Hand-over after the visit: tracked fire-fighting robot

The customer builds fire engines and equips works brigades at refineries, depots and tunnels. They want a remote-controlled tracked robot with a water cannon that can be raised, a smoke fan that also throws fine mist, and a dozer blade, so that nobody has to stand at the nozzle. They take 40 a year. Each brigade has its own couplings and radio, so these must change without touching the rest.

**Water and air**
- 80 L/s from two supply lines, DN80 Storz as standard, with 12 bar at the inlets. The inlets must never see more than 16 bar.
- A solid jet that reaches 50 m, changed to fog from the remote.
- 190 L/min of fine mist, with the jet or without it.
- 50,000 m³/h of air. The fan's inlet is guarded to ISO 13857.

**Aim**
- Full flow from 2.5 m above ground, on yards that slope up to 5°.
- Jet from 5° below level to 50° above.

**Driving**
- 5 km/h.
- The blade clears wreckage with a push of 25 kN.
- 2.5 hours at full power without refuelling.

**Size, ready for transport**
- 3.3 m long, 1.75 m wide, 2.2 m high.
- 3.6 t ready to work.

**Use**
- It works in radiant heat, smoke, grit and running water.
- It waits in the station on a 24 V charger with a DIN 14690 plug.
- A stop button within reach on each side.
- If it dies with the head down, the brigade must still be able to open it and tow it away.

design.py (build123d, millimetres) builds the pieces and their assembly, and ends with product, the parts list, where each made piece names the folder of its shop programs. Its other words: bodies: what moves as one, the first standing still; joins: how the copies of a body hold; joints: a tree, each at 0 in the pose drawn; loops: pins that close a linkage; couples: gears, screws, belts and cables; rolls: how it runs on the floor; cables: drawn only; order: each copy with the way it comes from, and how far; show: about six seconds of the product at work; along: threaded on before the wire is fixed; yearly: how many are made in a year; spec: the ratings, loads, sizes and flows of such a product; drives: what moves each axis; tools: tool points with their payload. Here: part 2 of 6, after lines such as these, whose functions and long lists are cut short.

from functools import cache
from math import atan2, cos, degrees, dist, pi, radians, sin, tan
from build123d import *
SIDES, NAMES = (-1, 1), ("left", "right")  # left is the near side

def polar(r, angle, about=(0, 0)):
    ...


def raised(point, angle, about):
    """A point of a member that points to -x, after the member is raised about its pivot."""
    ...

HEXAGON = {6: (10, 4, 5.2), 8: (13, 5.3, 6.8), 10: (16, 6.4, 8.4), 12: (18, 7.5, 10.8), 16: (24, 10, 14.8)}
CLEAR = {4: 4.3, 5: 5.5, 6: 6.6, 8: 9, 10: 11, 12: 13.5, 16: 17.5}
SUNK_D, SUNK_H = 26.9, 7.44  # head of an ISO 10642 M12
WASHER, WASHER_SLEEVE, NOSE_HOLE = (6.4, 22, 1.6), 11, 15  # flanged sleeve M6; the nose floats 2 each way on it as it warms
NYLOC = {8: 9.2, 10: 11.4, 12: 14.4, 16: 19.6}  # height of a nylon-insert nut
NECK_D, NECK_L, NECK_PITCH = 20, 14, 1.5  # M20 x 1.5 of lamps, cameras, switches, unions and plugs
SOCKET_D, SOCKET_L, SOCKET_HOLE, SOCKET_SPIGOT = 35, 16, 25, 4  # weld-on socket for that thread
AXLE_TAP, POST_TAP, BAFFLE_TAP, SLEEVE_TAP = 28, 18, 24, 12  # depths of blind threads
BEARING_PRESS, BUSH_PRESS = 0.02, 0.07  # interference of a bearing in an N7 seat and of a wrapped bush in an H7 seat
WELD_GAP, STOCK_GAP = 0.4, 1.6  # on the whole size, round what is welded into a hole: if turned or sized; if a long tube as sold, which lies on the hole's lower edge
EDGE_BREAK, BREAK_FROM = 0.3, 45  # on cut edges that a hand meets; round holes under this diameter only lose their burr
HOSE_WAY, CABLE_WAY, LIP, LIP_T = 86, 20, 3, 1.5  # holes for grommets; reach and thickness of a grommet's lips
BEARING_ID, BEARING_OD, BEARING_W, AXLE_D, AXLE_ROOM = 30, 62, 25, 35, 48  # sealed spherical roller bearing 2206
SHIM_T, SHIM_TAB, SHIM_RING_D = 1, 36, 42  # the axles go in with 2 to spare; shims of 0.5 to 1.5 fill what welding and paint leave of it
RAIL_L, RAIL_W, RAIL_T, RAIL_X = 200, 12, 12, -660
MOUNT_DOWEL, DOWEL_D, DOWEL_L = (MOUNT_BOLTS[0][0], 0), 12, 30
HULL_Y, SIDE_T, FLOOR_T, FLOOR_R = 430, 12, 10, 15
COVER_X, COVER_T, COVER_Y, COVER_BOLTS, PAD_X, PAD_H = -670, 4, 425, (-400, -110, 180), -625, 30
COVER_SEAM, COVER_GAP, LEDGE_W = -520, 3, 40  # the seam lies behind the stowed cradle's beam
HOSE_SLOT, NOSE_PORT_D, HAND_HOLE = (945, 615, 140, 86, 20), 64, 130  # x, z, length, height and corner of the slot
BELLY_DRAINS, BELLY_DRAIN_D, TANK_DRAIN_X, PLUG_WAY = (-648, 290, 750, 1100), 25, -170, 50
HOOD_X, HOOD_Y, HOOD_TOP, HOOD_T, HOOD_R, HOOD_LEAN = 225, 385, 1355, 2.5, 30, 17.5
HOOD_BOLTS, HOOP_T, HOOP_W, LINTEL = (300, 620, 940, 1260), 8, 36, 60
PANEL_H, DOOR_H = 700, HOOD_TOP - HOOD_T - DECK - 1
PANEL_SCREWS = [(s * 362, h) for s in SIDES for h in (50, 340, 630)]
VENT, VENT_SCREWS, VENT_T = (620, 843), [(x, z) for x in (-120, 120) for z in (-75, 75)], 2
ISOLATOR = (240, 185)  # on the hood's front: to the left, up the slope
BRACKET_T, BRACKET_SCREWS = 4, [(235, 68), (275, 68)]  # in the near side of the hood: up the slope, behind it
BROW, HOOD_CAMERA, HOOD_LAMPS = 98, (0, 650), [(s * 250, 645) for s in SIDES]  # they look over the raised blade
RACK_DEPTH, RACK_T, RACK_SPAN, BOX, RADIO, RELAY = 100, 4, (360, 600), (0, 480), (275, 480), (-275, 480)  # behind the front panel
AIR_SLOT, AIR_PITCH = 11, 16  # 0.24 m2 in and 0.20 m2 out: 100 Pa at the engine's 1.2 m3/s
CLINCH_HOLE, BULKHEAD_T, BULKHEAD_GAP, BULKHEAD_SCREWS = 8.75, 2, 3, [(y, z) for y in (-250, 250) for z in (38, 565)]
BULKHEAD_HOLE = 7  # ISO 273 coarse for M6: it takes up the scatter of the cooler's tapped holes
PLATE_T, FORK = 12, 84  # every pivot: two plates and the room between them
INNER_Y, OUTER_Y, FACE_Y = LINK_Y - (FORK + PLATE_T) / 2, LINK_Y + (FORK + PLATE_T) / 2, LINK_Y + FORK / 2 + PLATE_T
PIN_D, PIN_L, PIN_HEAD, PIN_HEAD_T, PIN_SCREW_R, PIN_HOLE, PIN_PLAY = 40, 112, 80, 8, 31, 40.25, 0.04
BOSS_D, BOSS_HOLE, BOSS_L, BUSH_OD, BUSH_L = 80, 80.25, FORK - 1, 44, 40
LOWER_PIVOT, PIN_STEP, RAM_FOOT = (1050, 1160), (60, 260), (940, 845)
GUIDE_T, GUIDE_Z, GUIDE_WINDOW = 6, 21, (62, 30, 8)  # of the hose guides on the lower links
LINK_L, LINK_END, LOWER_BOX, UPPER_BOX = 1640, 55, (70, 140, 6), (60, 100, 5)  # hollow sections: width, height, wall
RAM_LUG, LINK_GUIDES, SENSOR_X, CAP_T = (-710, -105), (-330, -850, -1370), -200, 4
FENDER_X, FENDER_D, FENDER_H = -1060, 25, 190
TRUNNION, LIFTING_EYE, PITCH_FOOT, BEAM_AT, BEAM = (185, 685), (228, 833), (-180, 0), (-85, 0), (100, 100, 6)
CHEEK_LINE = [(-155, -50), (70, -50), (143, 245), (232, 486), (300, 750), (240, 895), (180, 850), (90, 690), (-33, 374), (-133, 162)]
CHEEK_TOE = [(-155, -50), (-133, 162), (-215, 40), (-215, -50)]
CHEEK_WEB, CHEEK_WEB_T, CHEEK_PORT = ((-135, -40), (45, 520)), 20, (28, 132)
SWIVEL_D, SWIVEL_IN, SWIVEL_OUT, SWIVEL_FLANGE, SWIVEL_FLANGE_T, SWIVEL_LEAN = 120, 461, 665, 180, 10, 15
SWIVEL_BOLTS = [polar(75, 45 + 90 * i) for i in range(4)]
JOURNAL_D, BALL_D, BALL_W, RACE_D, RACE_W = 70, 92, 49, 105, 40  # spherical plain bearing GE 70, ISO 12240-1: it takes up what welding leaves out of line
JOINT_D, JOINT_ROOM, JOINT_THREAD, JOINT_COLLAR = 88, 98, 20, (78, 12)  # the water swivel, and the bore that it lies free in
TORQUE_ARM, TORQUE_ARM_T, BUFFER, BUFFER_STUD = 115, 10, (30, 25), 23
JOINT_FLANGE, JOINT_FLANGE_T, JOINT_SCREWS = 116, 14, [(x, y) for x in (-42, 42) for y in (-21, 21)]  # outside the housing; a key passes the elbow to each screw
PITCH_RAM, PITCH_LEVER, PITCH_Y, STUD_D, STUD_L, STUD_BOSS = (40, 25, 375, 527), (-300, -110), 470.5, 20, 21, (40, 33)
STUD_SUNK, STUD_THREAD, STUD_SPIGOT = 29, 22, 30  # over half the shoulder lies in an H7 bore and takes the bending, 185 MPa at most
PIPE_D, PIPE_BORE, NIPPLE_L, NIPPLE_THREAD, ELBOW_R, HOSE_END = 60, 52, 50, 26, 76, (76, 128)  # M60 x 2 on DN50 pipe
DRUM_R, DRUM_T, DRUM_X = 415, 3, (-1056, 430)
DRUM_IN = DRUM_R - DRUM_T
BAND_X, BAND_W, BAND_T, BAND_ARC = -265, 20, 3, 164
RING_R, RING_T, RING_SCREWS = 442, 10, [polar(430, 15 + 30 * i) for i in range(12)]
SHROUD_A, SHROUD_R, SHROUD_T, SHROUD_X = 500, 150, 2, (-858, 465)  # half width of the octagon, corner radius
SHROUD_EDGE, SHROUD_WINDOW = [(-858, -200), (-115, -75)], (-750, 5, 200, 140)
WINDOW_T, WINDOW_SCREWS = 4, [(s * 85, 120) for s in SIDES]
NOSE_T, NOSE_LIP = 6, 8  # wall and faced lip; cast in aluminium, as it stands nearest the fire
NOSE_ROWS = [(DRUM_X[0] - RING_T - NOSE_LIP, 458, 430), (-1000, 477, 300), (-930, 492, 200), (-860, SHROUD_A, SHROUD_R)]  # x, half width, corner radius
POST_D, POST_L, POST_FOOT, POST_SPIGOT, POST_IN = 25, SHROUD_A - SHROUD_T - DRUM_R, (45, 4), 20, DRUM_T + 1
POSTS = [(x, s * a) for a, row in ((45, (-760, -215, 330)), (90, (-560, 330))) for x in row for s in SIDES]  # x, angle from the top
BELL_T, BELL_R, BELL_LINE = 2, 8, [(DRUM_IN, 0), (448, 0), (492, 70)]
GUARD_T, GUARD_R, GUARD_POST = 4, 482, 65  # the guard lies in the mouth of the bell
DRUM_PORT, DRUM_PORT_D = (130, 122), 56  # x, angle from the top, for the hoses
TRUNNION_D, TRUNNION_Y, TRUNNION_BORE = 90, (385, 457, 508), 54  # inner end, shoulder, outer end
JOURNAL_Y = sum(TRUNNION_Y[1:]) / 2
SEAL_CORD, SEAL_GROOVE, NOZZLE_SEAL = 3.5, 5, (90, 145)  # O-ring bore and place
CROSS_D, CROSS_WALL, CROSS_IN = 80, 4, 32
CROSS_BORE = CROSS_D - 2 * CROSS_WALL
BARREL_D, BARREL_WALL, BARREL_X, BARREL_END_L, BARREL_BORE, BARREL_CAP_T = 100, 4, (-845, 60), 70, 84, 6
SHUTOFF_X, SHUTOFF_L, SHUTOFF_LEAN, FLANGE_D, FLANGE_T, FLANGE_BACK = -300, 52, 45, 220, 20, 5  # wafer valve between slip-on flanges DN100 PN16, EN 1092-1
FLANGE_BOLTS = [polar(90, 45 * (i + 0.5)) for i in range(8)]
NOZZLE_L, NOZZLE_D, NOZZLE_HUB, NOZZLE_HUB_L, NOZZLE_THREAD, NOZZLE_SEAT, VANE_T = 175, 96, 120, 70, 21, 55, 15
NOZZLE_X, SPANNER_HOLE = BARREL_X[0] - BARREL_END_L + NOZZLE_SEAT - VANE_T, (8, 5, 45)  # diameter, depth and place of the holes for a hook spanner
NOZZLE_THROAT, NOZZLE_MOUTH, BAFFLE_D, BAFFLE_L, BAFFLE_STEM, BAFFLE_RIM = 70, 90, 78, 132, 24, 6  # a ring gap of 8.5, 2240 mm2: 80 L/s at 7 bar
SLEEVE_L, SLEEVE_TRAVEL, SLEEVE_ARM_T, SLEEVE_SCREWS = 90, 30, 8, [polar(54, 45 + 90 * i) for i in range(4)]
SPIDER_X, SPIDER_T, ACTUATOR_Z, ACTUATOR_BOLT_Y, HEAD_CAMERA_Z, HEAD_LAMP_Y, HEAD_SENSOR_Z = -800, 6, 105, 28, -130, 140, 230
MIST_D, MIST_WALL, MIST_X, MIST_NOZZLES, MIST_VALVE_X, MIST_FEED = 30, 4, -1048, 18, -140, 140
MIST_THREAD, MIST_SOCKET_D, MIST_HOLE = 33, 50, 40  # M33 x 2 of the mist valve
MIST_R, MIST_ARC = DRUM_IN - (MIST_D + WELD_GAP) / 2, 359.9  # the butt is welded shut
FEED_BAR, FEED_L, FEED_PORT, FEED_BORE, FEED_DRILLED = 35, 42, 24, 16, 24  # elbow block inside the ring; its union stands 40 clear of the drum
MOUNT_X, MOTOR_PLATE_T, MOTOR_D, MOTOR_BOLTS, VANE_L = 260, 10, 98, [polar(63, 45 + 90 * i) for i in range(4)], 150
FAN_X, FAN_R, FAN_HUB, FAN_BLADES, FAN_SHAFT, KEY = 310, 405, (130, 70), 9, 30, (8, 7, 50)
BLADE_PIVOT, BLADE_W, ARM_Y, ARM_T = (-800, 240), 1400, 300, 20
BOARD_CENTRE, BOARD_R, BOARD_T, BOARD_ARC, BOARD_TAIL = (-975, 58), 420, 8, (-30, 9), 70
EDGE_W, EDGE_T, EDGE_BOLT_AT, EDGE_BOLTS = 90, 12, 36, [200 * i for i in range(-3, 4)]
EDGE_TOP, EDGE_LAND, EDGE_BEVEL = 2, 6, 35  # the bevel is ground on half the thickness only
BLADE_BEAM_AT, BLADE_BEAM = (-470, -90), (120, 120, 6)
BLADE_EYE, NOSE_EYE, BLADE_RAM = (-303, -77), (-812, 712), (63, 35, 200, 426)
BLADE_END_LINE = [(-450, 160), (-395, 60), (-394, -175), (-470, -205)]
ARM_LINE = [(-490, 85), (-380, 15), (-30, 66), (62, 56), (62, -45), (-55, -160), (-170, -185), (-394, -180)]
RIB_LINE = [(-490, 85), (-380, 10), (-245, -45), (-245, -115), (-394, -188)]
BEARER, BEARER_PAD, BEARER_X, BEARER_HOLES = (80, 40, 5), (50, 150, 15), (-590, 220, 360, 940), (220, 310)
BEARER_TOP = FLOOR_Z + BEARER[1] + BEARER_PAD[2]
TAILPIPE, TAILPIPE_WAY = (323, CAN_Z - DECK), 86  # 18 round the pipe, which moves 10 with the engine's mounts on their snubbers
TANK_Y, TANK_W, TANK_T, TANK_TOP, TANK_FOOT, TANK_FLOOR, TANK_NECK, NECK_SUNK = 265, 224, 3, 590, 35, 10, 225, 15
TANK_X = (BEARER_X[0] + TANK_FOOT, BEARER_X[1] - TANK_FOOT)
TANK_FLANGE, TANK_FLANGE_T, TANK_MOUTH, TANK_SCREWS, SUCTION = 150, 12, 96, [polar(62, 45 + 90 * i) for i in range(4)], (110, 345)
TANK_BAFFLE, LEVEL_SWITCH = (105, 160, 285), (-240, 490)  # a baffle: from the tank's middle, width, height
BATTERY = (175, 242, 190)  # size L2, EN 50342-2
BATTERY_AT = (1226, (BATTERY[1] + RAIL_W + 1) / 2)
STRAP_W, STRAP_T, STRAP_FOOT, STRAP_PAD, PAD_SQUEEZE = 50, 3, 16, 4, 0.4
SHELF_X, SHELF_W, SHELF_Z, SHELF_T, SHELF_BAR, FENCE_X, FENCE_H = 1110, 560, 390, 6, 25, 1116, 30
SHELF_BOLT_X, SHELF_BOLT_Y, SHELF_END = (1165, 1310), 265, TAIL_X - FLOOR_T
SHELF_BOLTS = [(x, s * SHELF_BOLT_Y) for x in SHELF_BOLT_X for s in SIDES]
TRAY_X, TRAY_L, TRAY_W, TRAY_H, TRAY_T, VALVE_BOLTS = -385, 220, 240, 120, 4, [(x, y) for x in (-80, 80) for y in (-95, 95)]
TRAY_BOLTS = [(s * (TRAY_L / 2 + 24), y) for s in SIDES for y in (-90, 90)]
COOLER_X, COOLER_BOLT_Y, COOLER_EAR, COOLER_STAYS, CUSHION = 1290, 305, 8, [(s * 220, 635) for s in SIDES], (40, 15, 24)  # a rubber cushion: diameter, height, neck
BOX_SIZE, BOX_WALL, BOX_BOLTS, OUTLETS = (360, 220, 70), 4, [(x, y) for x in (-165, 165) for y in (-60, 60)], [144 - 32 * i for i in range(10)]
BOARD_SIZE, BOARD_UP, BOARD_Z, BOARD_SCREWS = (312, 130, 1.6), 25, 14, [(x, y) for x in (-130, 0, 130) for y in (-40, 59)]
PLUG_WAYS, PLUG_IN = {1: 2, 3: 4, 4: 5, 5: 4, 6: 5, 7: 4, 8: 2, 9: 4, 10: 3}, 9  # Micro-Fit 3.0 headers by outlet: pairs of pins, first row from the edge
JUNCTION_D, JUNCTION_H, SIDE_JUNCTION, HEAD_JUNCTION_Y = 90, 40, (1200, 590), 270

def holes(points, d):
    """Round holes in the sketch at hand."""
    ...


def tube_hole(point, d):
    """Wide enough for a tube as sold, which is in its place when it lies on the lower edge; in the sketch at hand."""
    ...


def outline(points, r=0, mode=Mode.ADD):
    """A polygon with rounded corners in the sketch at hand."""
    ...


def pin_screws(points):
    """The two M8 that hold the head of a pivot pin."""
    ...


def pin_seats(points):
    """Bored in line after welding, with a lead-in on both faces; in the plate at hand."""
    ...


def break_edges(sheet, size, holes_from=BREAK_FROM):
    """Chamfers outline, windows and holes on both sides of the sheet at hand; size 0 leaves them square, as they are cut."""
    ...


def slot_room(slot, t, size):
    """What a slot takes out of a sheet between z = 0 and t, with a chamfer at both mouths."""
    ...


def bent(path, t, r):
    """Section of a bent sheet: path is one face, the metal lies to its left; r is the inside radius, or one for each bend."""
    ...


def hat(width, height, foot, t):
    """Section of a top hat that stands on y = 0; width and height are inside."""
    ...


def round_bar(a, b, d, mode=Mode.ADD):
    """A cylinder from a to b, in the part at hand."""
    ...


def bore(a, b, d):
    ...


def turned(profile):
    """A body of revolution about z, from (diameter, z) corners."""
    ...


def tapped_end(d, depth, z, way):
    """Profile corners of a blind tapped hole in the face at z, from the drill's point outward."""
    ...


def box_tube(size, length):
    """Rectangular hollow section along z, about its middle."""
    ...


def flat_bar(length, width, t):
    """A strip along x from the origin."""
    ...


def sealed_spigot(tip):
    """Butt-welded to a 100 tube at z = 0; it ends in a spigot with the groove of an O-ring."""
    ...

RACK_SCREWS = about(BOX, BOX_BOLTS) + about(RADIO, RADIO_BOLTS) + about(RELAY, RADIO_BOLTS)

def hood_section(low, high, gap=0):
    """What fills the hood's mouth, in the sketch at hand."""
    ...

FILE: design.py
def hoop(low, high, top, *bores):
    """top: the depth of its upper bar; each of bores is some places and their diameter."""
    window = high - low - HOOP_W - top
    with BuildPart() as frame:
        with BuildSketch():
            hood_section(low, high)
            with Locations((0, low + HOOP_W + window / 2)):
                RectangleRounded(2 * (HOOD_Y - HOOD_T - HOOP_W), window, 20, mode=Mode.SUBTRACT)
            for points, d in ((PANEL_SCREWS, 8), *bores):
                holes(points, d)
        extrude(amount=-HOOP_T)
    return frame.part


def make_front_hoop():
    return hoop(6, PANEL_H + 3, BROW, ([HOOD_CAMERA, *HOOD_LAMPS], NECK_D))


def make_rear_hoop():
    """Its upper bar stays the top of the cooler."""
    return hoop(1, DOOR_H + 1, LINTEL, (COOLER_STAYS, 10), ([TAILPIPE], TAILPIPE_WAY))


def make_front_panel(edge=EDGE_BREAK):
    """The cooling air's grille. It carries nothing, and opens the way to the control box."""
    slots = [(168 * (i - 1.5), 56 + AIR_PITCH * j) for i in range(4) for j in range(34)]
    slot = slot_room(SlotOverall(155, AIR_SLOT), HOOD_T, edge)
    with BuildPart() as panel:
        with BuildSketch():
            hood_section(5, PANEL_H + 2, 1)
            holes(PANEL_SCREWS, CLEAR[8])
            holes([ISOLATOR, HOOD_CAMERA], 60)
            holes(HOOD_LAMPS, 94)
        extrude(amount=-HOOD_T)
        break_edges(panel, edge)
        with Locations(*[(*p, -HOOD_T) for p in slots if dist(p, ISOLATOR) > 45]):
            add(slot, mode=Mode.SUBTRACT)
    return panel.part


def make_equipment_rack():
    """Spans the hood, and carries control box, radio and safety relay in the incoming air."""
    with BuildPart() as rack:
        with BuildSketch():
            with Locations((0, sum(RACK_SPAN) / 2)):
                Rectangle(2 * (HOOD_Y - HOOD_T), RACK_SPAN[1] - RACK_SPAN[0])
            holes(RACK_SCREWS, CLEAR[6])
        extrude(amount=-RACK_T)
    return rack.part


def make_isolator_bracket():
    """An angle behind the front hoop, so that the panel comes off without the battery cables. Its origin is the isolator."""
    wall, top = HOOD_Y - HOOD_T - ISOLATOR[0], BRACKET_SCREWS[-1][0] - ISOLATOR[1] + 16
    with BuildPart() as bracket:
        extrude(Plane.XZ.offset(40) * bent([(wall, -75), (wall, 0), (-40, 0)], BRACKET_T, BRACKET_T), top + 40, dir=(0, 1, 0))
        with BuildSketch():
            outline([(-40, 40), (40, 40), (wall - 30, top), (-40, top)])
            Circle(22.5 / 2)
        extrude(amount=-BRACKET_T, mode=Mode.SUBTRACT)
        for up, behind in BRACKET_SCREWS:
            bore(*[(x, up - ISOLATOR[1], HOOD_T + HOOP_T - behind) for x in (wall - BRACKET_T, wall)], 8)
    return bracket.part


def make_cooler_bulkhead(edge=EDGE_BREAK):
    """Closes the hood round the cooler, so that no hot air comes back to the fan."""
    with BuildPart() as bulkhead:
        with BuildSketch():
            hood_section(BULKHEAD_GAP, DOOR_H + 1 - BULKHEAD_GAP, BULKHEAD_GAP)
            with Locations((0, 300)):
                RectangleRounded(540, 460, 10, mode=Mode.SUBTRACT)
            holes(BULKHEAD_SCREWS, BULKHEAD_HOLE)
            holes(COOLER_STAYS, CUSHION[0] + 2 * BULKHEAD_GAP)
            holes([TAILPIPE], TAILPIPE_WAY)
        extrude(amount=BULKHEAD_T)
        break_edges(bulkhead, edge)
    return bulkhead.part


def make_rear_door(edge=EDGE_BREAK):
    slot = slot_room(SlotOverall(175, AIR_SLOT), HOOD_T, edge)
    with BuildPart() as door:
        with BuildSketch():
            hood_section(2, DOOR_H, 1)
            holes(PANEL_SCREWS, CLEAR[8])
            holes([TAILPIPE], TAILPIPE_WAY)
        extrude(amount=-HOOD_T)
        break_edges(door, edge)
        with Locations((0, 325, -HOOD_T)), GridLocations(185, AIR_PITCH, 3, 35):
            add(slot, mode=Mode.SUBTRACT)
    return door.part


def make_vent_plate(edge=EDGE_BREAK):
    with BuildPart() as vent:
        with BuildSketch():
            RectangleRounded(266, 176, 8)
            holes(VENT_SCREWS, CLEAR[6])
            with GridLocations(106, 13, 2, 9):
                SlotOverall(86, 9, mode=Mode.SUBTRACT)
        extrude(amount=VENT_T)
        break_edges(vent, edge)
    return vent.part


# ---------------------------------------------------------------- tanks and brackets
def make_tank_shell():
    """Top, ends and feet; the origin is under its middle. The oil tank's is turned round, which puts its filter at the far end from the suction."""
    length, height = TANK_X[1] - TANK_X[0], TANK_TOP - BEARER_TOP - TANK_T
    middle = sum(TANK_X) / 2
    with BuildPart() as shell:
        extrude(Plane.XZ * hat(length - 2 * TANK_T, height, TANK_FOOT + 28, TANK_T), TANK_W / 2, both=True)
        with Locations(*[(x - middle, y - TANK_Y, TANK_T) for x in BEARER_X[:2] for y in BEARER_HOLES]):
            Hole(CLEAR[12] / 2, TANK_T)
        for s, d in zip(SIDES, (PIPE_D + WELD_GAP, TANK_MOUTH)):
            with Locations((s * TANK_NECK, 0, height + TANK_T)):
                Hole(d / 2, TANK_T)
    return shell.part


def make_tank_side(*ports):
    with BuildPart() as side:
        with BuildSketch(Plane.XZ) as face:
            with Locations((0, TANK_FLOOR - 2)):
                Rectangle(TANK_X[1] - TANK_X[0], TANK_TOP - BEARER_TOP - TANK_FLOOR + 2, align=(Align.CENTER, Align.MIN))
            fillet(face.vertices().group_by(Axis.Y)[-1], 2 * TANK_T)
            for (x, z), d in ports:
                holes([(x - sum(TANK_X) / 2, z - BEARER_TOP)], d)
        extrude(amount=TANK_T / 2, both=True)
    return side.part


def make_suction_side():
    """The oil tank's inner side; its port lies below the gear pump, which runs flooded."""
    return make_tank_side((SUCTION, BARREL_D + WELD_GAP), (LEVEL_SWITCH, SOCKET_HOLE))


def make_tank_baffle():
    """One on each side wall: the oil goes 600 round them from filter to strainer, at 0.1 m/s, and sheds its air. The notch lets the tank drain."""
    _, width, height = TANK_BAFFLE
    with BuildPart() as baffle:
        with BuildSketch(Plane.YZ) as face:
            with Locations((-TANK_W / 2, 0)):
                Rectangle(width, height, align=Align.MIN)
            chamfer(face.vertices().sort_by_distance((-TANK_W / 2, 0, 0))[0], 12)
        extrude(amount=TANK_T / 2, both=True)
    return baffle.part


def make_tank_flange():
    with BuildPart() as flange:
        with BuildSketch():
            Circle(TANK_FLANGE / 2 + 15)
            holes([(0, 0)], TANK_MOUTH)
            holes(TANK_SCREWS, 8)
        extrude(amount=TANK_FLANGE_T)
    return flange.part


def make_tank_floor():
    with BuildPart() as floor:
        with BuildSketch(Plane.XY.offset(TANK_FLOOR)):
            Rectangle(TANK_X[1] - TANK_X[0] - 2 * TANK_T, TANK_W)
            holes([(TANK_DRAIN_X - sum(TANK_X) / 2, 0)], SOCKET_HOLE)
        extrude(amount=TANK_T)
    return floor.part


STRAP_BOLT = BATTERY[0] / 2 + STRAP_FOOT


def make_battery_strap():
    """Goes in on its battery: the front foot slides under the fence, and one bolt at the hatch draws the other down."""
    with BuildPart() as strap:
        extrude(Plane.XZ * hat(BATTERY[0] + 1, BATTERY[2] + STRAP_PAD - PAD_SQUEEZE, STRAP_FOOT + 10, STRAP_T), STRAP_W / 2, both=True)
        with Locations((STRAP_BOLT, 0, STRAP_T)):
            Hole(CLEAR[8] / 2, STRAP_T)
    return strap.part


def make_shelf_bearer():
    """Its rear end is welded to the tail."""
    with BuildPart() as bearer:
        with BuildSketch(Plane.YZ.offset(SHELF_X)):
            Rectangle(SHELF_BAR, SHELF_BAR)
        extrude(amount=SHELF_END - SHELF_X)
        with Locations(*[(x, 0, SHELF_BAR / 2) for x in SHELF_BOLT_X]):
            Hole(4, SHELF_BAR)
    return bearer.part


def make_battery_shelf():
    """Comes out by the hatch too, for the heat exchanger under it."""
    with BuildPart() as plate:
        with BuildSketch():
            with Locations((SHELF_X, 0)):
                RectangleRounded(SHELF_END - COVER_GAP - SHELF_X, SHELF_W, 6, align=(Align.MIN, Align.CENTER))
            holes(SHELF_BOLTS, CLEAR[8])
            holes([(BATTERY_AT[0] + STRAP_BOLT, s * BATTERY_AT[1]) for s in SIDES], 8)
        extrude(amount=-SHELF_T)
    return plate.part


def make_strap_fence():
    with BuildPart() as fence:
        with BuildSketch(Plane.YZ) as face:
            Rectangle(2 * SHELF_BOLT_Y, FENCE_H, align=(Align.CENTER, Align.MIN))
            fillet(face.vertices().group_by(Axis.Y)[-1], 10)
            with Locations(*[(s * BATTERY_AT[1], 0) for s in SIDES]):
                Rectangle(STRAP_W + 6, 2 * (STRAP_T + 0.5), mode=Mode.SUBTRACT)
        extrude(amount=SHELF_T)
    return fence.part


def make_battery_stop():
    with BuildPart() as stop:
        Box(60, RAIL_W, RAIL_T)
    return stop.part


def make_valve_tray():
    with BuildPart() as tray:
        extrude(Plane.XZ * hat(TRAY_L - 2 * TRAY_T, TRAY_H - TRAY_T, 44, TRAY_T), TRAY_W / 2, both=True)
        with Locations(*[(x, y, TRAY_T) for x, y in TRAY_BOLTS]):
            Hole(CLEAR[8] / 2, TRAY_T)
        with Locations(*[(x, y, TRAY_H) for x, y in VALVE_BOLTS]):
            Hole(CLEAR[8] / 2, TRAY_T)
    return tray.part


def make_controller_board():
    with BuildPart() as board:
        with BuildSketch():
            Rectangle(*BOARD_SIZE[:2])
            holes(BOARD_SCREWS, CLEAR[4])
            pegs = {OUTLETS[k - 1] + s * (1.5 * ways - 3.64) * (ways > 3) for k, ways in PLUG_WAYS.items() for s in SIDES}
            holes([(x, PLUG_IN - 4.32 - BOARD_SIZE[1] / 2) for x in sorted(pegs)], 3)
        extrude(amount=BOARD_SIZE[2])
    return board.part


# ---------------------------------------------------------------- lift
GREASE_WAY, NIPPLE_DEPTH = 6, 10
GREASE_PORT, GREASE_PORT_Z = 5, -52  # it opens between the two bushes, in a boss and in the narrower eye of a lift rod


def make_pivot_pin():
    """f7 in the bushes; the head bears on z = 0. Grease runs from the nipple to the middle of the boss."""
    d, middle = PIN_D - PIN_PLAY, -PLATE_T - FORK / 2
    way = [(0, middle - 6 - GREASE_WAY / 2 / tan(radians(70))), (GREASE_WAY, middle - 6), (GREASE_WAY, -8), (9, -8), (9, PIN_HEAD_T - NIPPLE_DEPTH), (10, PIN_HEAD_T - NIPPLE_DEPTH), (10, PIN_HEAD_T)]
    with BuildPart() as pin:
        add(turned([*way, (PIN_HEAD - 3, PIN_HEAD_T), (PIN_HEAD, PIN_HEAD_T - 1.5), (PIN_HEAD, 0), (d, 0), (d, 4 - PIN_L), (d - 3, -PIN_L), (0, -PIN_L)]))
        bore((0, 0, GREASE_PORT_Z), (0, PIN_D, GREASE_PORT_Z), GREASE_PORT)
        with Locations(*[(s * PIN_SCREW_R, 0, PIN_HEAD_T) for s in SIDES]):
            Hole(CLEAR[8] / 2, PIN_HEAD_T)
    return pin.part


def make_pivot_boss():
    """H7 seat for two bushes."""
    end = [(BUSH_OD, BOSS_L / 2 - 1), (BUSH_OD + 1, BOSS_L / 2), (BOSS_D - 2, BOSS_L / 2), (BOSS_D, BOSS_L / 2 - 1)]
    return turned(end + [(d, -z) for d, z in reversed(end)])


def link(size, tapped=()):
    """A length of hollow section; its origin is the rear pin."""
    with BuildPart() as tube:
        with Locations(Plane.YZ.offset(-LINK_L / 2)):
            add(box_tube(size, LINK_L + 2 * LINK_END))
        for x in (0, -LINK_L):
            bore((x, -FORK, 0), (x, FORK, 0), BOSS_HOLE)
        for x in tapped:
            bore((x, 0, 0), (x, 0, -size[1]), 12)
    return tube.part


def make_lower_link():
    return link(LOWER_BOX, [SENSOR_X])


def make_upper_link():
    return link(UPPER_BOX)


def make_hose_fender():
    """Keeps the water hose, which hangs free outside it, from swinging in between link and drum."""
    with BuildPart() as rod:
        round_bar((0, 0, 0), (0, 0, FENDER_H), FENDER_D)
    return rod.part


def link_cap(size):
    w, h, wall = size
    with BuildPart() as cap:
        with BuildSketch(Plane.YZ):
            RectangleRounded(w - wall, h - wall, 1.5 * wall)  # it lies on the tube's end, and leaves a corner for the seam
            holes([(0, wall + 12 - h / 2)], 8)  # vent and drain
        extrude(amount=CAP_T / 2, both=True)
    return cap.part


def make_lower_cap():
    return link_cap(LOWER_BOX)


def make_upper_cap():
    return link_cap(UPPER_BOX)


def make_ram_lug(edge=EDGE_BREAK):
    """Its origin is the pin."""
    with BuildPart() as lug:
        with BuildSketch(Plane.XZ):
            outline([(-130, 135), (-130, 60), (-45, -48), (30, -48), (46, 12), (130, 60), (130, 135)], 30)  # cut back for the cylinder's gland
            pin_screws([(0, 0)])
        extrude(amount=PLATE_T / 2, both=True)
        pin_seats([(0, 0)])
        break_edges(lug, edge)
    return lug.part


def make_hose_guide():
    with BuildPart() as guide:
        with BuildSketch(Plane.YZ) as face:
            Rectangle(76, 44, align=(Align.CENTER, Align.MIN))
            fillet(face.vertices().group_by(Axis.Y)[-1], 14)
            with Locations((0, GUIDE_Z)):
                RectangleRounded(*GUIDE_WINDOW, mode=Mode.SUBTRACT)
        extrude(amount=GUIDE_T / 2, both=True)
    return guide.part


def cheek_face():
    with BuildSketch(mode=Mode.PRIVATE) as face:
        outline(CHEEK_LINE, 30)
        holes([TRUNNION], SWIVEL_D + WELD_GAP)
        holes([LIFTING_EYE], 30)
    return face.sketch


SWIVEL_TAPS = [raised(p, SWIVEL_LEAN, TRUNNION) for p in SWIVEL_BOLTS]


def make_outer_cheek(edge=EDGE_BREAK):
    with BuildPart() as cheek:
        with BuildSketch(Plane.XZ):
            add(cheek_face())
            pin_screws([(0, 0), PIN_STEP])
            holes(SWIVEL_TAPS, 12)
            holes([raised((0, -TORQUE_ARM), SWIVEL_LEAN, TRUNNION)], 8)
        extrude(amount=PLATE_T / 2, both=True)
        pin_seats([(0, 0), PIN_STEP])
        break_edges(cheek, edge, holes_from=0)
    return cheek.part


def make_inner_cheek(edge=EDGE_BREAK):
    with BuildPart() as cheek:
        with BuildSketch(Plane.XZ):
            add(cheek_face())
            outline([(-60, CHEEK_TOE[0][1]), *CHEEK_TOE[1:]], 15)
            holes([PITCH_FOOT], STUD_SPIGOT + WELD_GAP)
            holes([CHEEK_PORT], HOSE_WAY)
        extrude(amount=PLATE_T / 2, both=True)
        pin_seats([(0, 0), PIN_STEP])
        break_edges(cheek, edge)
    return cheek.part


def make_cheek_web():
    return flat_bar(dist(*CHEEK_WEB), FORK, CHEEK_WEB_T)


def make_cradle_beam():
    with BuildPart() as beam:
        add(box_tube(BEAM, 2 * INNER_Y - PLATE_T), rotation=(90, 0, 0))
        bore((0, 0, 0), (0, 0, -BEAM[1]), 8)  # vent and drain
    return beam.part


def make_stud_boss():
    """Its spigot passes through the plate, whose face is z = 0."""
    d, length = STUD_BOSS
    floor = length - STUD_SUNK
    tail = floor - STUD_THREAD
    return turned([(16, tail), (STUD_SPIGOT - 2, tail), (STUD_SPIGOT, tail + 1), (STUD_SPIGOT, 0), (d, 0), (d, length - 1), (d - 2, length), (STUD_D + 1, length), (STUD_D, length - 0.5), (STUD_D, floor), (16, floor)])


def make_swivel_housing():
    """Holds the trunnion's bearing in an N7 seat, and stays dry; z = 0 is its inner end, and the other lies half way into its flange."""
    length, floor, seat = FACE_Y + SWIVEL_FLANGE_T / 2 - SWIVEL_IN, JOURNAL_Y + RACE_W / 2 - SWIVEL_IN, RACE_D - BEARING_PRESS
    return turned([(seat + 2, 0), (SWIVEL_D - 4, 0), (SWIVEL_D, 2), (SWIVEL_D, length - 1), (SWIVEL_D - 2, length), (JOINT_ROOM, length), (JOINT_ROOM, floor), (seat, floor), (seat, 1)])


def make_torque_arm():
    """The elbows' flange, screwed to the swivel's. Its arm keeps both from turning with the head, through a rubber buffer."""
    with BuildPart() as arm:
        with BuildSketch():
            Circle(JOINT_FLANGE / 2 + 4)
            with Locations((0, -TORQUE_ARM / 2)):
                SlotCenterToCenter(TORQUE_ARM, BUFFER[0] + 4, rotation=90)
            holes([(0, 0)], PIPE_D + WELD_GAP)
            holes(JOINT_SCREWS, CLEAR[10])
            holes([(0, -TORQUE_ARM)], CLEAR[8])
        extrude(amount=TORQUE_ARM_T)
    return arm.part


def make_swivel_flange():
    with BuildPart() as flange:
        with BuildSketch():
            Circle(SWIVEL_FLANGE / 2)
            holes([(0, 0)], SWIVEL_D + WELD_GAP)
            holes(SWIVEL_BOLTS, CLEAR[12])
        extrude(amount=SWIVEL_FLANGE_T)
    return flange.part


# ---------------------------------------------------------------- head
def on_drum(x, angle, r):
    """A point of the head, by its angle from the top."""
    return x, r * sin(radians(angle)), r * cos(radians(angle))


DRUM_HOLES = [(x, s * a, d) for x, a, d in ((0, 90, TRUNNION_D + WELD_GAP), (*DRUM_PORT, DRUM_PORT_D)) for s in SIDES] + [(x, a, POST_SPIGOT) for x, a in POSTS]


def make_drum():
    """Its seam stands open while spider, motor plate and mist ring go in; it is drawn tight round them, and then welded."""
    with BuildPart() as drum:
        with BuildSketch(Plane.YZ.offset(DRUM_X[0])):
            Circle(DRUM_R)
            Circle(DRUM_IN, mode=Mode.SUBTRACT)
        extrude(amount=DRUM_X[1] - DRUM_X[0])
        for x, angle, d in DRUM_HOLES:
            bore((x, 0, 0), on_drum(x, angle, RING_R), d)
    return drum.part


def make_drum_ring(edge=EDGE_BREAK):
    with BuildPart() as ring:
        with BuildSketch():
            Circle(RING_R)
            holes([(0, 0)], 2 * DRUM_IN + 2)
            holes(RING_SCREWS, 6)
        extrude(amount=RING_T)
        break_edges(ring, edge)
    return ring.part


def make_drum_band():
    """One below and one above, from pitch lever to pitch lever: they keep the shell round."""
    with BuildPart() as band:
        with BuildSketch(Plane.XZ):
            with Locations((0, -DRUM_R)):
                Rectangle(BAND_W, BAND_T, align=(Align.MIN, Align.MAX))
        revolve(axis=Axis.X, revolution_arc=BAND_ARC)
    return band.part


def make_pitch_lever(edge=EDGE_BREAK):
    x, z = PITCH_LEVER
    with BuildPart() as lever:
        with BuildSketch(Plane.XZ):
            outline([(80, 75), (x - 45, 40), (x - 45, z - 45), (x + 50, z - 45), (80, -75)], 30)
            holes([(0, 0)], TRUNNION_D + WELD_GAP)
            holes([PITCH_LEVER], STUD_SPIGOT + WELD_GAP)
        extrude(amount=PLATE_T / 2, both=True)
        break_edges(lever, edge)
    return lever.part


def make_trunnion():
    """The water swivel screws into its end, M60 x 2, and its bore widens to the cross pipe's. z = 0 is its shoulder."""
    inner, outer, d = TRUNNION_Y[0] - TRUNNION_Y[1], TRUNNION_Y[2] - TRUNNION_Y[1], JOURNAL_D - 0.02
    thread = outer - JOINT_THREAD
    outside = [(TRUNNION_D - 4, inner), (TRUNNION_D, inner + 2), (TRUNNION_D, -4), (TRUNNION_D - 8, 0), (d, 0), (d, outer - 1), (d - 2, outer)]
    inside = [(PIPE_D + 2, outer), (PIPE_D, outer - 1), (PIPE_D, thread), (PIPE_D + 1, thread), (PIPE_D + 1, thread - 5), (PIPE_D - 2, thread - 5), (TRUNNION_BORE, thread - 7), (TRUNNION_BORE, 10), (CROSS_BORE, inner)]
    return turned(outside + inside)


def make_cross_pipe():
    with BuildPart() as pipe:
        with BuildSketch():
            Circle(CROSS_D / 2)
            Circle(CROSS_D / 2 - CROSS_WALL, mode=Mode.SUBTRACT)
        extrude(amount=TRUNNION_Y[0] - CROSS_IN)
        bore(*[(s * CROSS_D, 0, -CROSS_IN) for s in SIDES], BARREL_D)  # coped to the barrel
    return pipe.part


def make_barrel():
    ends = [(x, 0, 0) for x in (BARREL_X[0], SHUTOFF_X - SHUTOFF_L / 2 - FLANGE_BACK)]
    with BuildPart() as barrel:
        round_bar(*ends, BARREL_D)
        bore(*ends, BARREL_D - 2 * BARREL_WALL)
    return barrel.part

def make_barrel_tee():
    """Ahead of the main valve in the flow, so that the mist ring works without the jet."""
    ends = [(x, 0, 0) for x in (SHUTOFF_X + SHUTOFF_L / 2 + FLANGE_BACK, BARREL_X[1])]
    with BuildPart() as tee:
        round_bar(*ends, BARREL_D)
        bore(*ends, BARREL_D - 2 * BARREL_WALL)
        bore((0, -BARREL_D, 0), (0, BARREL_D, 0), CROSS_BORE)
        bore((MIST_VALVE_X, 0, 0), (MIST_VALVE_X, 0, -BARREL_D), MIST_HOLE)
    return tee.part


def make_barrel_flange():
    with BuildPart() as flange:
        with BuildSketch():
            Circle(FLANGE_D / 2)
            holes([(0, 0)], BARREL_D + WELD_GAP)  # the tube's end is sized
            holes(FLANGE_BOLTS, 18)
        extrude(amount=FLANGE_T)
    return flange.part


def make_barrel_cap():
    with BuildPart() as cap:
        with BuildSketch():
            Circle(BARREL_D / 2 - 1)
        extrude(amount=BARREL_CAP_T)
    return cap.part


def make_barrel_end():
    """M100 x 2 for the nozzle, behind its spigot."""
    return sealed_spigot(BARREL_END_L)


def spokes(root, tip, reach):
    """Four tapered spokes that end on the drum's bore, in the sketch at hand."""
    with BuildSketch(mode=Mode.PRIVATE) as star:
        with PolarLocations(0, 4):
            Polygon((0, -root / 2), (reach, -root / 2), (DRUM_R, -tip / 2), (DRUM_R, tip / 2), (reach, root / 2), (0, root / 2), align=None)
        fillet(star.vertices().sort_by_distance((0, 0, 0))[:4], 40)
        Circle(DRUM_IN - WELD_GAP / 2, mode=Mode.INTERSECT)
    add(star.sketch)


def make_front_spider(edge=EDGE_BREAK):
    with BuildPart() as spider:
        with BuildSketch(Plane.YZ):
            spokes(90, 36, 150)
            tube_hole((0, 0), BARREL_D)  # the barrel slides in it, so that the flanges part for the main valve
            holes([(0, ACTUATOR_Z)], 26)
            holes([(s * ACTUATOR_BOLT_Y, ACTUATOR_Z) for s in SIDES], CLEAR[6])
            holes([(0, HEAD_CAMERA_Z), (-HEAD_LAMP_Y, 0)], NECK_D)
            holes([(0, HEAD_SENSOR_Z)], 12)
            holes([(-HEAD_JUNCTION_Y, 0)], 8)
        extrude(amount=SPIDER_T)
        break_edges(spider, edge)
    return spider.part


def make_motor_plate():
    with BuildPart() as plate:
        with BuildSketch(Plane.YZ):
            spokes(90, 30, 100)
            Circle(90)
            holes([(0, 0)], MOTOR_D + 2.4)
            holes(MOTOR_BOLTS, 10)
        extrude(amount=MOTOR_PLATE_T)
    return plate.part


def make_guide_vane():
    """Takes the swirl out of the air, and stiffens the motor plate."""
    with BuildPart() as vane:
        with BuildSketch(Plane.XZ):
            outline([(0, 95), (0, DRUM_IN - WELD_GAP / 2), (-VANE_L, DRUM_IN - WELD_GAP / 2), (-50, 95)])
        extrude(amount=CAP_T / 2, both=True)
    return vane.part


MIST_PLACES = [polar(MIST_R, 360 * (i + 0.5) / MIST_NOZZLES) for i in range(MIST_NOZZLES)]
MIST_FEEDS = [[(*polar(r, s * MIST_FEED), 0) for r in (MIST_R - MIST_D / 2 - 1, MIST_R)] for s in SIDES]


def make_mist_ring():
    with BuildPart() as ring:
        with BuildSketch(Plane.XZ):
            with Locations((MIST_R, 0)):
                RectangleRounded(MIST_D, MIST_D, MIST_WALL + 1)
                RectangleRounded(MIST_D - 2 * MIST_WALL, MIST_D - 2 * MIST_WALL, 1, mode=Mode.SUBTRACT)
        revolve(axis=Axis.Z, revolution_arc=MIST_ARC)
        with Locations(*[(x, y, MIST_D / 2) for x, y in MIST_PLACES]):
            Cylinder(5, MIST_D, mode=Mode.SUBTRACT)
        for ends in MIST_FEEDS:
            bore(*ends, FEED_BORE)
    return ring.part


def make_mist_feed():
    """Welded all round at x = 0, over a hole in the ring. The union seals on its flat top, in 9 threads of M20 x 1.5."""
    top, core, level = FEED_BAR / 2, NECK_D - NECK_PITCH, (MIST_D - FEED_BAR) / 2
    point = lambda d: d / 2 / tan(radians(59))
    with BuildPart() as feed:
        with BuildSketch(Plane.YZ):
            Rectangle(FEED_BAR, FEED_BAR)
        extrude(amount=FEED_L)
        with Locations((FEED_PORT, 0, top)):
            add(turned([(0, 0), (NECK_D, 0), (NECK_D, -NECK_L), (core, -NECK_L), (core, -FEED_DRILLED), (0, -FEED_DRILLED - point(core))]), mode=Mode.SUBTRACT)
        with Locations(Plane((0, 0, level), z_dir=(1, 0, 0))):
            add(turned([(0, 0), (FEED_BORE, 0), (FEED_BORE, FEED_PORT), (0, FEED_PORT + point(FEED_BORE))]), mode=Mode.SUBTRACT)
    return feed.part


def make_shroud_post():
    """Its foot spreads a knock on the shroud over the drum's thin shell."""
    foot, t = POST_FOOT
    return turned([(0, -POST_IN), *tapped_end(8, POST_TAP, POST_L, -1), (POST_D - 2, POST_L), (POST_D, POST_L - 1), (POST_D, t), (foot, t), (foot, 0), (POST_SPIGOT, 0), (POST_SPIGOT, 0.5 - POST_IN), (POST_SPIGOT - 1, -POST_IN)])


def make_shroud(edge=EDGE_BREAK):
    a, corner, low = SHROUD_A, SHROUD_A * tan(radians(22.5)), SHROUD_EDGE[0][1]
    section = bent([(a, low), (a, corner), (corner, a), (-corner, a), (-a, corner), (-a, low)], SHROUD_T, SHROUD_R - SHROUD_T)
    with BuildPart() as shroud:
        extrude(Plane.YZ.offset(SHROUD_X[0]) * section, SHROUD_X[1] - SHROUD_X[0], dir=(1, 0, 0))
        with BuildSketch(Plane.XZ):
            outline([*SHROUD_EDGE, (SHROUD_X[1], SHROUD_EDGE[1][1]), (SHROUD_X[1], low)])
            with Locations((0, -SWIVEL_D / 2)):
                SlotCenterToCenter(SWIVEL_D, SWIVEL_D + 20, rotation=90)  # round the swivel
            with Locations(SHROUD_WINDOW[:2]):
                RectangleRounded(*SHROUD_WINDOW[2:], 15)
                with Locations(*WINDOW_SCREWS):
                    Circle(CLEAR[6] / 2)
        extrude(amount=a, both=True, mode=Mode.SUBTRACT)
        for x, angle in POSTS:
            bore((x, 0, 0), on_drum(x, angle, a), CLEAR[8])
        break_edges(shroud, edge)
    return shroud.part


def make_window_frame(edge=EDGE_BREAK):
    """Backs the thin shroud round its window."""
    w, h = SHROUD_WINDOW[2:]
    with BuildPart() as frame:
        with BuildSketch():
            with Locations((0, -h / 2 - 12)):
                RectangleRounded(w + 16, h / 2 + WINDOW_SCREWS[0][1] + 24, 10, align=(Align.CENTER, Align.MIN))
            RectangleRounded(w, h, 15, mode=Mode.SUBTRACT)
            holes(WINDOW_SCREWS, 6)
        extrude(amount=-WINDOW_T)
        break_edges(frame, edge)
    return frame.part


NOSE_L = NOSE_ROWS[-1][0] - NOSE_ROWS[0][0]


def nose_body(wall):
    """The nose, or the room in it, along z from its rear rim: an octagon that rounds into the mouth."""
    rear = NOSE_ROWS[-1][0]
    with BuildPart() as body:
        for x, half, r in NOSE_ROWS:
            with BuildSketch(Plane.XY.offset(rear - x)) as section:
                RegularPolygon(half - wall, 8, major_radius=False, rotation=22.5)
                fillet(section.vertices(), r - wall)
        loft()
        if wall:
            split(bisect_by=Plane.XY.offset(NOSE_L - wall), keep=Keep.BOTTOM)
        fillet(body.faces().sort_by(Axis.Z)[-1].edges(), 16 - 0.7 * wall)
    return body.part


NOSE_SEAT = 2 * RING_R + 2


def nose_lip(stock=0):
    """Faced on both sides, so that the sleeves of its screws leave it free to grow."""
    d, back, front = NOSE_SEAT - 2 * stock, NOSE_L - NOSE_LIP - stock, NOSE_L + stock
    return turned([(0, back), (d, back), (NOSE_SEAT + NOSE_LIP, NOSE_L - NOSE_LIP / 2), (d, front), (0, front)])


def nose_mouth(stock=0):
    d, back, front = 2 * (DRUM_R - stock), NOSE_L - NOSE_LIP - stock, NOSE_L + stock
    return turned([(0, back), (d, back), (d - stock / 2, front), (0, front)])


def make_nose():
    with BuildPart() as nose:
        add(nose_body(0))
        add(nose_body(NOSE_T), mode=Mode.SUBTRACT)
        add(nose_lip())
        add(nose_mouth(), mode=Mode.SUBTRACT)
        with Locations(*[(x, y, NOSE_L) for x, y in RING_SCREWS]):
            Hole(NOSE_HOLE / 2, NOSE_LIP)
    return nose.part


def make_inlet_bell():
    with BuildPart() as bell:
        with BuildSketch(Plane.XZ) as section:
            add(bent(BELL_LINE, BELL_T, BELL_R))
            chamfer(section.vertices().sort_by(Axis.X)[-2:], EDGE_BREAK)  # the rim; the bore lies behind the guard
        revolve(axis=Axis.Z)
        with Locations(*[(x, y, BELL_T) for x, y in RING_SCREWS]):
            Hole(3.5, BELL_T)
    return bell.part


# ISO 13857 asks 120 behind a slot of 12 to 20; the impeller lies 131 behind the guard. Its bars are 7 x 4 and span 235 at most.
GUARD_RINGS, GUARD_SLOT, GUARD_SPOKES = [78 + 24 * i for i in range(17)], 17, len(RING_SCREWS)


def make_fan_guard(edge=EDGE_BREAK):
    screws = dist(RING_SCREWS[0], (0, 0))
    half = {r: 180 / GUARD_SPOKES - degrees((GUARD_SLOT / 2 + (9 if abs(r - screws) < 20 else 4)) / r) for r in GUARD_RINGS}
    slots = [slot_room(SlotArc(Edge.make_three_point_arc(polar(r, -a), (r, 0), polar(r, a)), GUARD_SLOT), GUARD_T, edge) for r, a in half.items()]
    with BuildPart() as sector:
        with BuildSketch():
            Circle(GUARD_R)
            holes(RING_SCREWS, CLEAR[6])
        extrude(amount=GUARD_T)
        break_edges(sector, edge)
        with BuildSketch():
            outline([(0, 0), *(polar(2 * GUARD_R, s * 180 / GUARD_SPOKES) for s in SIDES)])
        extrude(amount=GUARD_T, mode=Mode.INTERSECT)
        add(slots, mode=Mode.SUBTRACT)
    with BuildPart() as guard:
        first, *others = PolarLocations(0, GUARD_SPOKES) * sector.part
        add(first.fuse(*others, glue=True))
    return guard.part


def nozzle_body():
    """Screws on M100 x 2 until its seat clamps the flow vane. The water leaves as a cone between its mouth and the baffle."""
    d, (groove, at), half, hub, relief = NOZZLE_D - 0.06, NOZZLE_SEAL, SEAL_GROOVE / 2, NOZZLE_HUB_L, NOZZLE_THREAD + 5
    outside = [(NOZZLE_HUB - 3, 0), (NOZZLE_HUB, 1.5), (NOZZLE_HUB, hub - 2), (NOZZLE_HUB - 4, hub), (d, hub), (d, at - half), (groove, at - half), (groove, at + half), (d, at + half), (d, NOZZLE_L - 3), (d - 2, NOZZLE_L)]
    inside = [(NOZZLE_MOUTH, NOZZLE_L), (NOZZLE_THROAT, NOZZLE_L - (NOZZLE_MOUTH - NOZZLE_THROAT) / 2), (NOZZLE_THROAT, NOZZLE_SEAT + 60), (BARREL_BORE, NOZZLE_SEAT + 10), (BARREL_BORE, NOZZLE_SEAT),
              (NOZZLE_D + 0.1, NOZZLE_SEAT), (NOZZLE_D + 0.1, relief + 2), (BARREL_D - 2, relief), (BARREL_D + 1, relief), (BARREL_D + 1, NOZZLE_THREAD), (BARREL_D, NOZZLE_THREAD), (BARREL_D, 1), (BARREL_D + 2, 0)]
    return turned(outside + inside)


def make_nozzle():
    hole, depth, z = SPANNER_HOLE
    with BuildPart() as nozzle:
        add(nozzle_body())
        for s in SIDES:
            bore((0, s * (NOZZLE_HUB / 2 - depth), z), (0, s * NOZZLE_HUB, z), hole)
    return nozzle.part


def make_flow_vane():
    """A star that carries the baffle and straightens the flow."""
    with BuildPart() as vane:
        with BuildSketch():
            Circle(BAFFLE_STEM / 2 + 3)
            with PolarLocations(NOZZLE_D / 4, 3):
                Rectangle(NOZZLE_D / 2, 12)
            Circle(NOZZLE_D / 2 - 0.25, mode=Mode.INTERSECT)
            holes([(0, 0)], 12.5)
        extrude(amount=VANE_T)
    return vane.part


def make_baffle():
    rim = BAFFLE_L - BAFFLE_RIM
    root = rim - (BAFFLE_D - BAFFLE_STEM) / 2 / tan(radians(60))
    return turned([*tapped_end(12, BAFFLE_TAP, 0, 1), (BAFFLE_STEM - 2, 0), (BAFFLE_STEM, 1), (BAFFLE_STEM, root), (BAFFLE_D, rim), (BAFFLE_D, BAFFLE_L - 1), (BAFFLE_D - 2, BAFFLE_L), (0, BAFFLE_L)])


def make_pattern_sleeve():
    """Forward it turns the cone of water into a jet; drawn back it lets it open into fog."""
    d = NOZZLE_D + 0.1
    with BuildPart() as sleeve:
        add(turned([(d + 2, 0), (NOZZLE_HUB - 2, 0), (NOZZLE_HUB, 1), (NOZZLE_HUB, SLEEVE_L - 3), (NOZZLE_HUB - 6, SLEEVE_L), (d + 2, SLEEVE_L), (d, SLEEVE_L - 1), (d, 3)]))
        for x, y in SLEEVE_SCREWS:
            with Locations((x, y, 0)):
                add(turned([*tapped_end(5, SLEEVE_TAP, 0, 1), (0, 0)]), mode=Mode.SUBTRACT)
    return sleeve.part


def make_sleeve_arm():
    with BuildPart() as arm:
        with BuildSketch():
            Circle(NOZZLE_HUB / 2 + 3)
            outline([(0, -40), (ACTUATOR_Z + 18, -16), (ACTUATOR_Z + 18, 16), (0, 40)], 10)
            holes([(0, 0)], NOZZLE_D + 1)
            holes(SLEEVE_SCREWS, CLEAR[5])
            holes([(ACTUATOR_Z, 0)], CLEAR[10])
        extrude(amount=-SLEEVE_ARM_T)
    return arm.part


# ---------------------------------------------------------------- blade
BOARD_HALF = BLADE_W / 2 - PLATE_T
BOARD_KNEE = polar(BOARD_R, BOARD_ARC[0], BOARD_CENTRE)
BOARD_DOWN = BOARD_ARC[0] - 90  # the way of the straight foot
EDGE_PLACE = Location(Plane((BOARD_KNEE[0], 0, BOARD_KNEE[1]), x_dir=(cos(radians(BOARD_DOWN)), 0, sin(radians(BOARD_DOWN))), z_dir=(-cos(radians(BOARD_ARC[0])), 0, -sin(radians(BOARD_ARC[0])))))


def make_mouldboard(edge=EDGE_BREAK):
    with BuildPart() as board:
        with BuildSketch(Plane.XZ):
            with Locations(BOARD_CENTRE):
                Circle(BOARD_R + BOARD_T)
                Circle(BOARD_R, mode=Mode.SUBTRACT)
            outline([BOARD_CENTRE, *(polar(2 * BOARD_R, a, BOARD_CENTRE) for a in BOARD_ARC)], mode=Mode.INTERSECT)
            with Locations(Location(BOARD_KNEE, BOARD_DOWN)):
                Rectangle(BOARD_TAIL, BOARD_T, align=(Align.MIN, Align.MIN))
        extrude(amount=BOARD_HALF, both=True)
        with Locations(EDGE_PLACE), Locations(*[(EDGE_BOLT_AT, y, 0) for y in EDGE_BOLTS]):
            Hole(CLEAR[12] / 2, BOARD_T)
        break_edges(board, edge)
    return board.part


def make_cutting_edge(edge=EDGE_BREAK):
    with BuildPart() as strip:
        with BuildSketch(Plane.XZ):
            tip, run = EDGE_TOP + EDGE_W, (EDGE_T - EDGE_LAND) / tan(radians(EDGE_BEVEL))
            outline([(EDGE_TOP, 0), (tip, 0), (tip, EDGE_LAND), (tip - run, EDGE_T), (EDGE_TOP, EDGE_T)])
        extrude(amount=BOARD_HALF - 8, both=True)
        with Locations(*[(EDGE_BOLT_AT, y, EDGE_T) for y in EDGE_BOLTS]):
            CounterSinkHole(CLEAR[12] / 2, SUNK_D / 2, EDGE_T, 90)
        if edge:
            chamfer([e for face in strip.faces().filter_by(GeomType.PLANE) for e in face.outer_wire().edges()], edge)
    return strip.part


def behind_board(line, r, span):
    """A rib that follows the mouldboard at radius r, in the sketch at hand."""
    with BuildSketch(mode=Mode.PRIVATE) as rib:
        Polygon(polar(r, span[1], BOARD_CENTRE), *line, polar(r, span[0], BOARD_CENTRE), align=None)
        fillet([rib.vertices().sort_by_distance(p)[0] for p in line], 25)
        with Locations(BOARD_CENTRE):
            Circle(r, mode=Mode.SUBTRACT)
    add(rib.sketch)


def beam_hole():
    with Locations((BLADE_BEAM_AT[0], BLADE_BEAM_AT[1] + STOCK_GAP / 2)):
        RectangleRounded(BLADE_BEAM[0] + STOCK_GAP, BLADE_BEAM[1] + STOCK_GAP, 1.5 * BLADE_BEAM[2], mode=Mode.SUBTRACT)


def make_blade_end(edge=EDGE_BREAK):
    with BuildPart() as end:
        with BuildSketch(Plane.XZ):
            behind_board(BLADE_END_LINE, BOARD_R - 6, (-41, BOARD_ARC[1] + 1))
        extrude(amount=PLATE_T / 2, both=True)
        break_edges(end, edge)
    return end.part


def make_blade_arm(edge=EDGE_BREAK):
    with BuildPart() as arm:
        with BuildSketch(Plane.XZ):
            behind_board(ARM_LINE, BOARD_R + BOARD_T, (BOARD_ARC[0], BOARD_ARC[1] - 2))
            beam_hole()
            holes([(0, 0)], BOSS_D + WELD_GAP)
        extrude(amount=ARM_T / 2, both=True)
        break_edges(arm, edge)
    return arm.part


def make_blade_rib(edge=EDGE_BREAK):
    with BuildPart() as rib:
        with BuildSketch(Plane.XZ):
            behind_board(RIB_LINE, BOARD_R + BOARD_T, (BOARD_ARC[0], BOARD_ARC[1] - 2))
            beam_hole()
            pin_screws([BLADE_EYE])
        extrude(amount=PLATE_T / 2, both=True)
        pin_seats([BLADE_EYE])
        break_edges(rib, edge)
    return rib.part


def make_blade_beam():
    with BuildPart() as beam:
        add(box_tube(BLADE_BEAM, 2 * BOARD_HALF), rotation=(90, 0, 0))
        bore((0, 0, 0), (0, 0, -BLADE_BEAM[1]), 8)  # vent and drain
    return beam.part


# ---------------------------------------------------------------- standard parts
def shank(d, length):
    return turned([(0, 0), (d, 0), (d, 0.6 - length), (d - 1.2, -length), (0, -length)])


def hexagon(flats, low, high):
    """A chamfered hexagon, in the part at hand."""
    c = 0.06 * flats
    with BuildSketch(Plane.XY.offset(low)) as section:
        RegularPolygon(flats / 2, 6, major_radius=False)
    prism = extrude(section.sketch, high - low, mode=Mode.PRIVATE)
    add(prism.intersect(turned([(0, low), (1.16 * flats, low), (1.16 * flats, high - c), (0.98 * flats, high), (0, high)])))


def key_socket(flats, top, depth):
    with BuildSketch(Plane.XY.offset(top)) as socket:
        RegularPolygon(flats / 2, 6, major_radius=False)
    extrude(socket.sketch, -depth, mode=Mode.SUBTRACT)


@cache
def make_hex_bolt(d, length):
    """ISO 4017"""
    with BuildPart() as bolt:
        add(shank(d, length))
        hexagon(HEXAGON[d][0], 0, HEXAGON[d][1])
    return bolt.part


@cache
def make_nut(d):
    """ISO 7040"""
    flats, _, body = HEXAGON[d]
    with BuildPart() as nut:
        hexagon(flats, 0, body)
        add(turned([(0, body), (0.94 * flats, body), (0.8 * flats, NYLOC[d]), (0, NYLOC[d])]))
        bore((0, 0, 0), (0, 0, NYLOC[d]), d)
    return nut.part


@cache
def make_button_screw(d, length):
    """ISO 7380"""
    with BuildPart() as screw:
        add(shank(d, length))
        add(turned([(0, 0), (1.75 * d, 0), (1.75 * d, 0.08 * d), (1.58 * d, 0.22 * d), (1.2 * d, 0.42 * d), (0.75 * d, 0.55 * d), (0, 0.55 * d)]))
        key_socket({6: 4, 8: 5}[d], 0.55 * d, 0.35 * d)
    return screw.part


@cache
def make_cap_screw(d, length):
    """ISO 4762"""
    head, key = {4: (7, 3), 5: (8.5, 4), 6: (10, 5), 10: (16, 8), 12: (18, 10)}[d]
    with BuildPart() as screw:
        add(shank(d, length))
        add(turned([(0, 0), (head, 0), (head, 0.9 * d), (head - 0.2 * d, d), (0, d)]))
        key_socket(key, d, 0.55 * d)
    return screw.part


@cache
def make_sunk_screw(length):
    """ISO 10642 M12"""
    with BuildPart() as screw:
        add(shank(12, length))
        add(turned([(0, 0), (SUNK_D, 0), (12, -SUNK_H), (0, -SUNK_H)]))
        key_socket(8, 0, 5)
    return screw.part


def make_shoulder_screw():
    """ISO 7379; the shoulder bears on z = 0."""
    length = STUD_SUNK + STUD_L
    with BuildPart() as screw:
        add(shank(16, STUD_THREAD))
        add(turned([(0, 0), (STUD_D - 0.04, 0), (STUD_D - 0.04, length), (30, length), (30, length + 13), (28, length + 14), (0, length + 14)]))
        key_socket(10, length + 14, 8)
    return screw.part


def make_frame_dowel():
    """ISO 8752"""
    return turned([(7.5, 0), (DOWEL_D + 0.04, 0), (DOWEL_D + 0.04, DOWEL_L - 2), (DOWEL_D - 1.2, DOWEL_L), (7.5, DOWEL_L)])


def make_guard_post():
    with BuildPart() as post:
        add(shank(6, 10))
        hexagon(13, 0, GUARD_POST)
        bore((0, 0, GUARD_POST - 14), (0, 0, GUARD_POST), 6)
    return post.part


def make_lid_knob():
    """DIN 653"""
    with BuildPart() as knob:
        add(shank(6, 12))
        add(turned([(0, 0), (24, 0), (24, 4.5), (23, 5), (0, 5)]))
    return knob.part


def ring(inside, outside, low, high):
    return turned([(inside, low), (outside, low), (outside, high), (inside, high)])


def make_clinch_nut():
    return turned([(6, -0.9), (CLINCH_HOLE, -0.9), (CLINCH_HOLE, 0), (11, 0), (11, 4), (6, 4)])


def make_bearing_inner():
    return ring(BEARING_ID, 39, 0, BEARING_W)


def make_bearing_outer():
    """With rollers and seals."""
    return turned([(39.1, 1), (55, 1), (55, 0), (BEARING_OD, 0), (BEARING_OD, BEARING_W), (55, BEARING_W), (55, BEARING_W - 1), (39.1, BEARING_W - 1)])


def make_shim_ring():
    """DIN 988"""
    return ring(BEARING_ID + 0.1, SHIM_RING_D, 0, SHIM_T)


def make_bush(length):
    return ring(PIN_D, BUSH_OD + BUSH_PRESS, -length, 0)


def make_ball(inside, d, width):
    """Of a spherical plain bearing."""
    with BuildPart() as ball:
        Sphere(d / 2)
        add(ring(inside, 2 * d, -width / 2, width / 2), mode=Mode.INTERSECT)
    return ball.part


def make_race(ball, d, width):
    with BuildPart() as race:
        Cylinder(d / 2, width)
        Sphere(ball / 2 + 0.04, mode=Mode.SUBTRACT)
    return race.part


def make_o_ring(inside):
    with BuildPart() as seal:
        Torus((inside + SEAL_CORD) / 2, SEAL_CORD / 2)
    return seal.part


def make_grease_nipple():
    """DIN 71412 A, M10 x 1"""
    with BuildPart() as nipple:
        add(turned([(0, -5.5), (10, -5.5), (10, 0), (7, 0), (7, 4), (5, 6), (5, 7), (6.5, 8.5), (4, 10.5), (0, 10.5)]))
        hexagon(11, 0, 3)
    return nipple.part


def make_fan_key():
    """DIN 6885 A"""
    with BuildPart() as key:
        with BuildSketch(Plane.YZ.offset(FAN_SHAFT / 2 - 4)):
            SlotOverall(KEY[2], KEY[0], rotation=90)
        extrude(amount=KEY[1])
    return key.part


def make_nose_washer():
    inside, d, t = WASHER
    return turned([(inside, -NOSE_LIP), (WASHER_SLEEVE, -NOSE_LIP), (WASHER_SLEEVE, 0), (d, 0), (d, t), (inside, t)])


def grommet(hole, t, wall, lip=LIP):
    """About the middle of a plate of thickness t."""
    side = [(hole, t / 2), (hole + 2 * lip, t / 2), (hole + 2 * lip, t / 2 + LIP_T), (hole - 2 * wall + 2, t / 2 + LIP_T), (hole - 2 * wall, t / 2 + LIP_T - 1)]
    return turned(side + [(d, -z) for d, z in reversed(side)])


def make_hose_grommet():
    return grommet(HOSE_WAY, PLATE_T, 5)


def make_cable_grommet():
    return grommet(CABLE_WAY, PLATE_T, 2.5, 2)


def make_nose_grommet():
    return grommet(NOSE_PORT_D, FLOOR_T, 5)


def make_drum_grommet():
    return grommet(DRUM_PORT_D, DRUM_T + 1.5, 4)  # the shell curves in its groove


def edge_trim(window, t):
    """U section, laid round a window in a plate of thickness t."""
    w, h, r = window
    with BuildPart() as trim:
        with BuildSketch():
            RectangleRounded(w + 2 * LIP, h + 2 * LIP, r + LIP)
            RectangleRounded(w - 4, h - 4, r - 2, mode=Mode.SUBTRACT)
        extrude(amount=t / 2 + LIP_T, both=True)
        with BuildSketch():
            Rectangle(2 * w, 2 * h)
            RectangleRounded(w, h, r, mode=Mode.SUBTRACT)
        extrude(amount=t / 2, both=True, mode=Mode.SUBTRACT)
    return trim.part


def make_slot_trim():
    return edge_trim(HOSE_SLOT[2:], SIDE_T)


def make_guide_trim():
    return edge_trim(GUIDE_WINDOW, GUIDE_T)


def make_hand_hole_plug():
    """z = 0 lies under the cover."""
    return turned([(HAND_HOLE - 8, -4), (HAND_HOLE, -4), (HAND_HOLE + 2 * LIP, 0), (HAND_HOLE, 0), (HAND_HOLE, COVER_T), (HAND_HOLE + 16, COVER_T), (HAND_HOLE + 10, COVER_T + 3), (0, COVER_T + 3), (0, COVER_T), (HAND_HOLE - 8, COVER_T)])
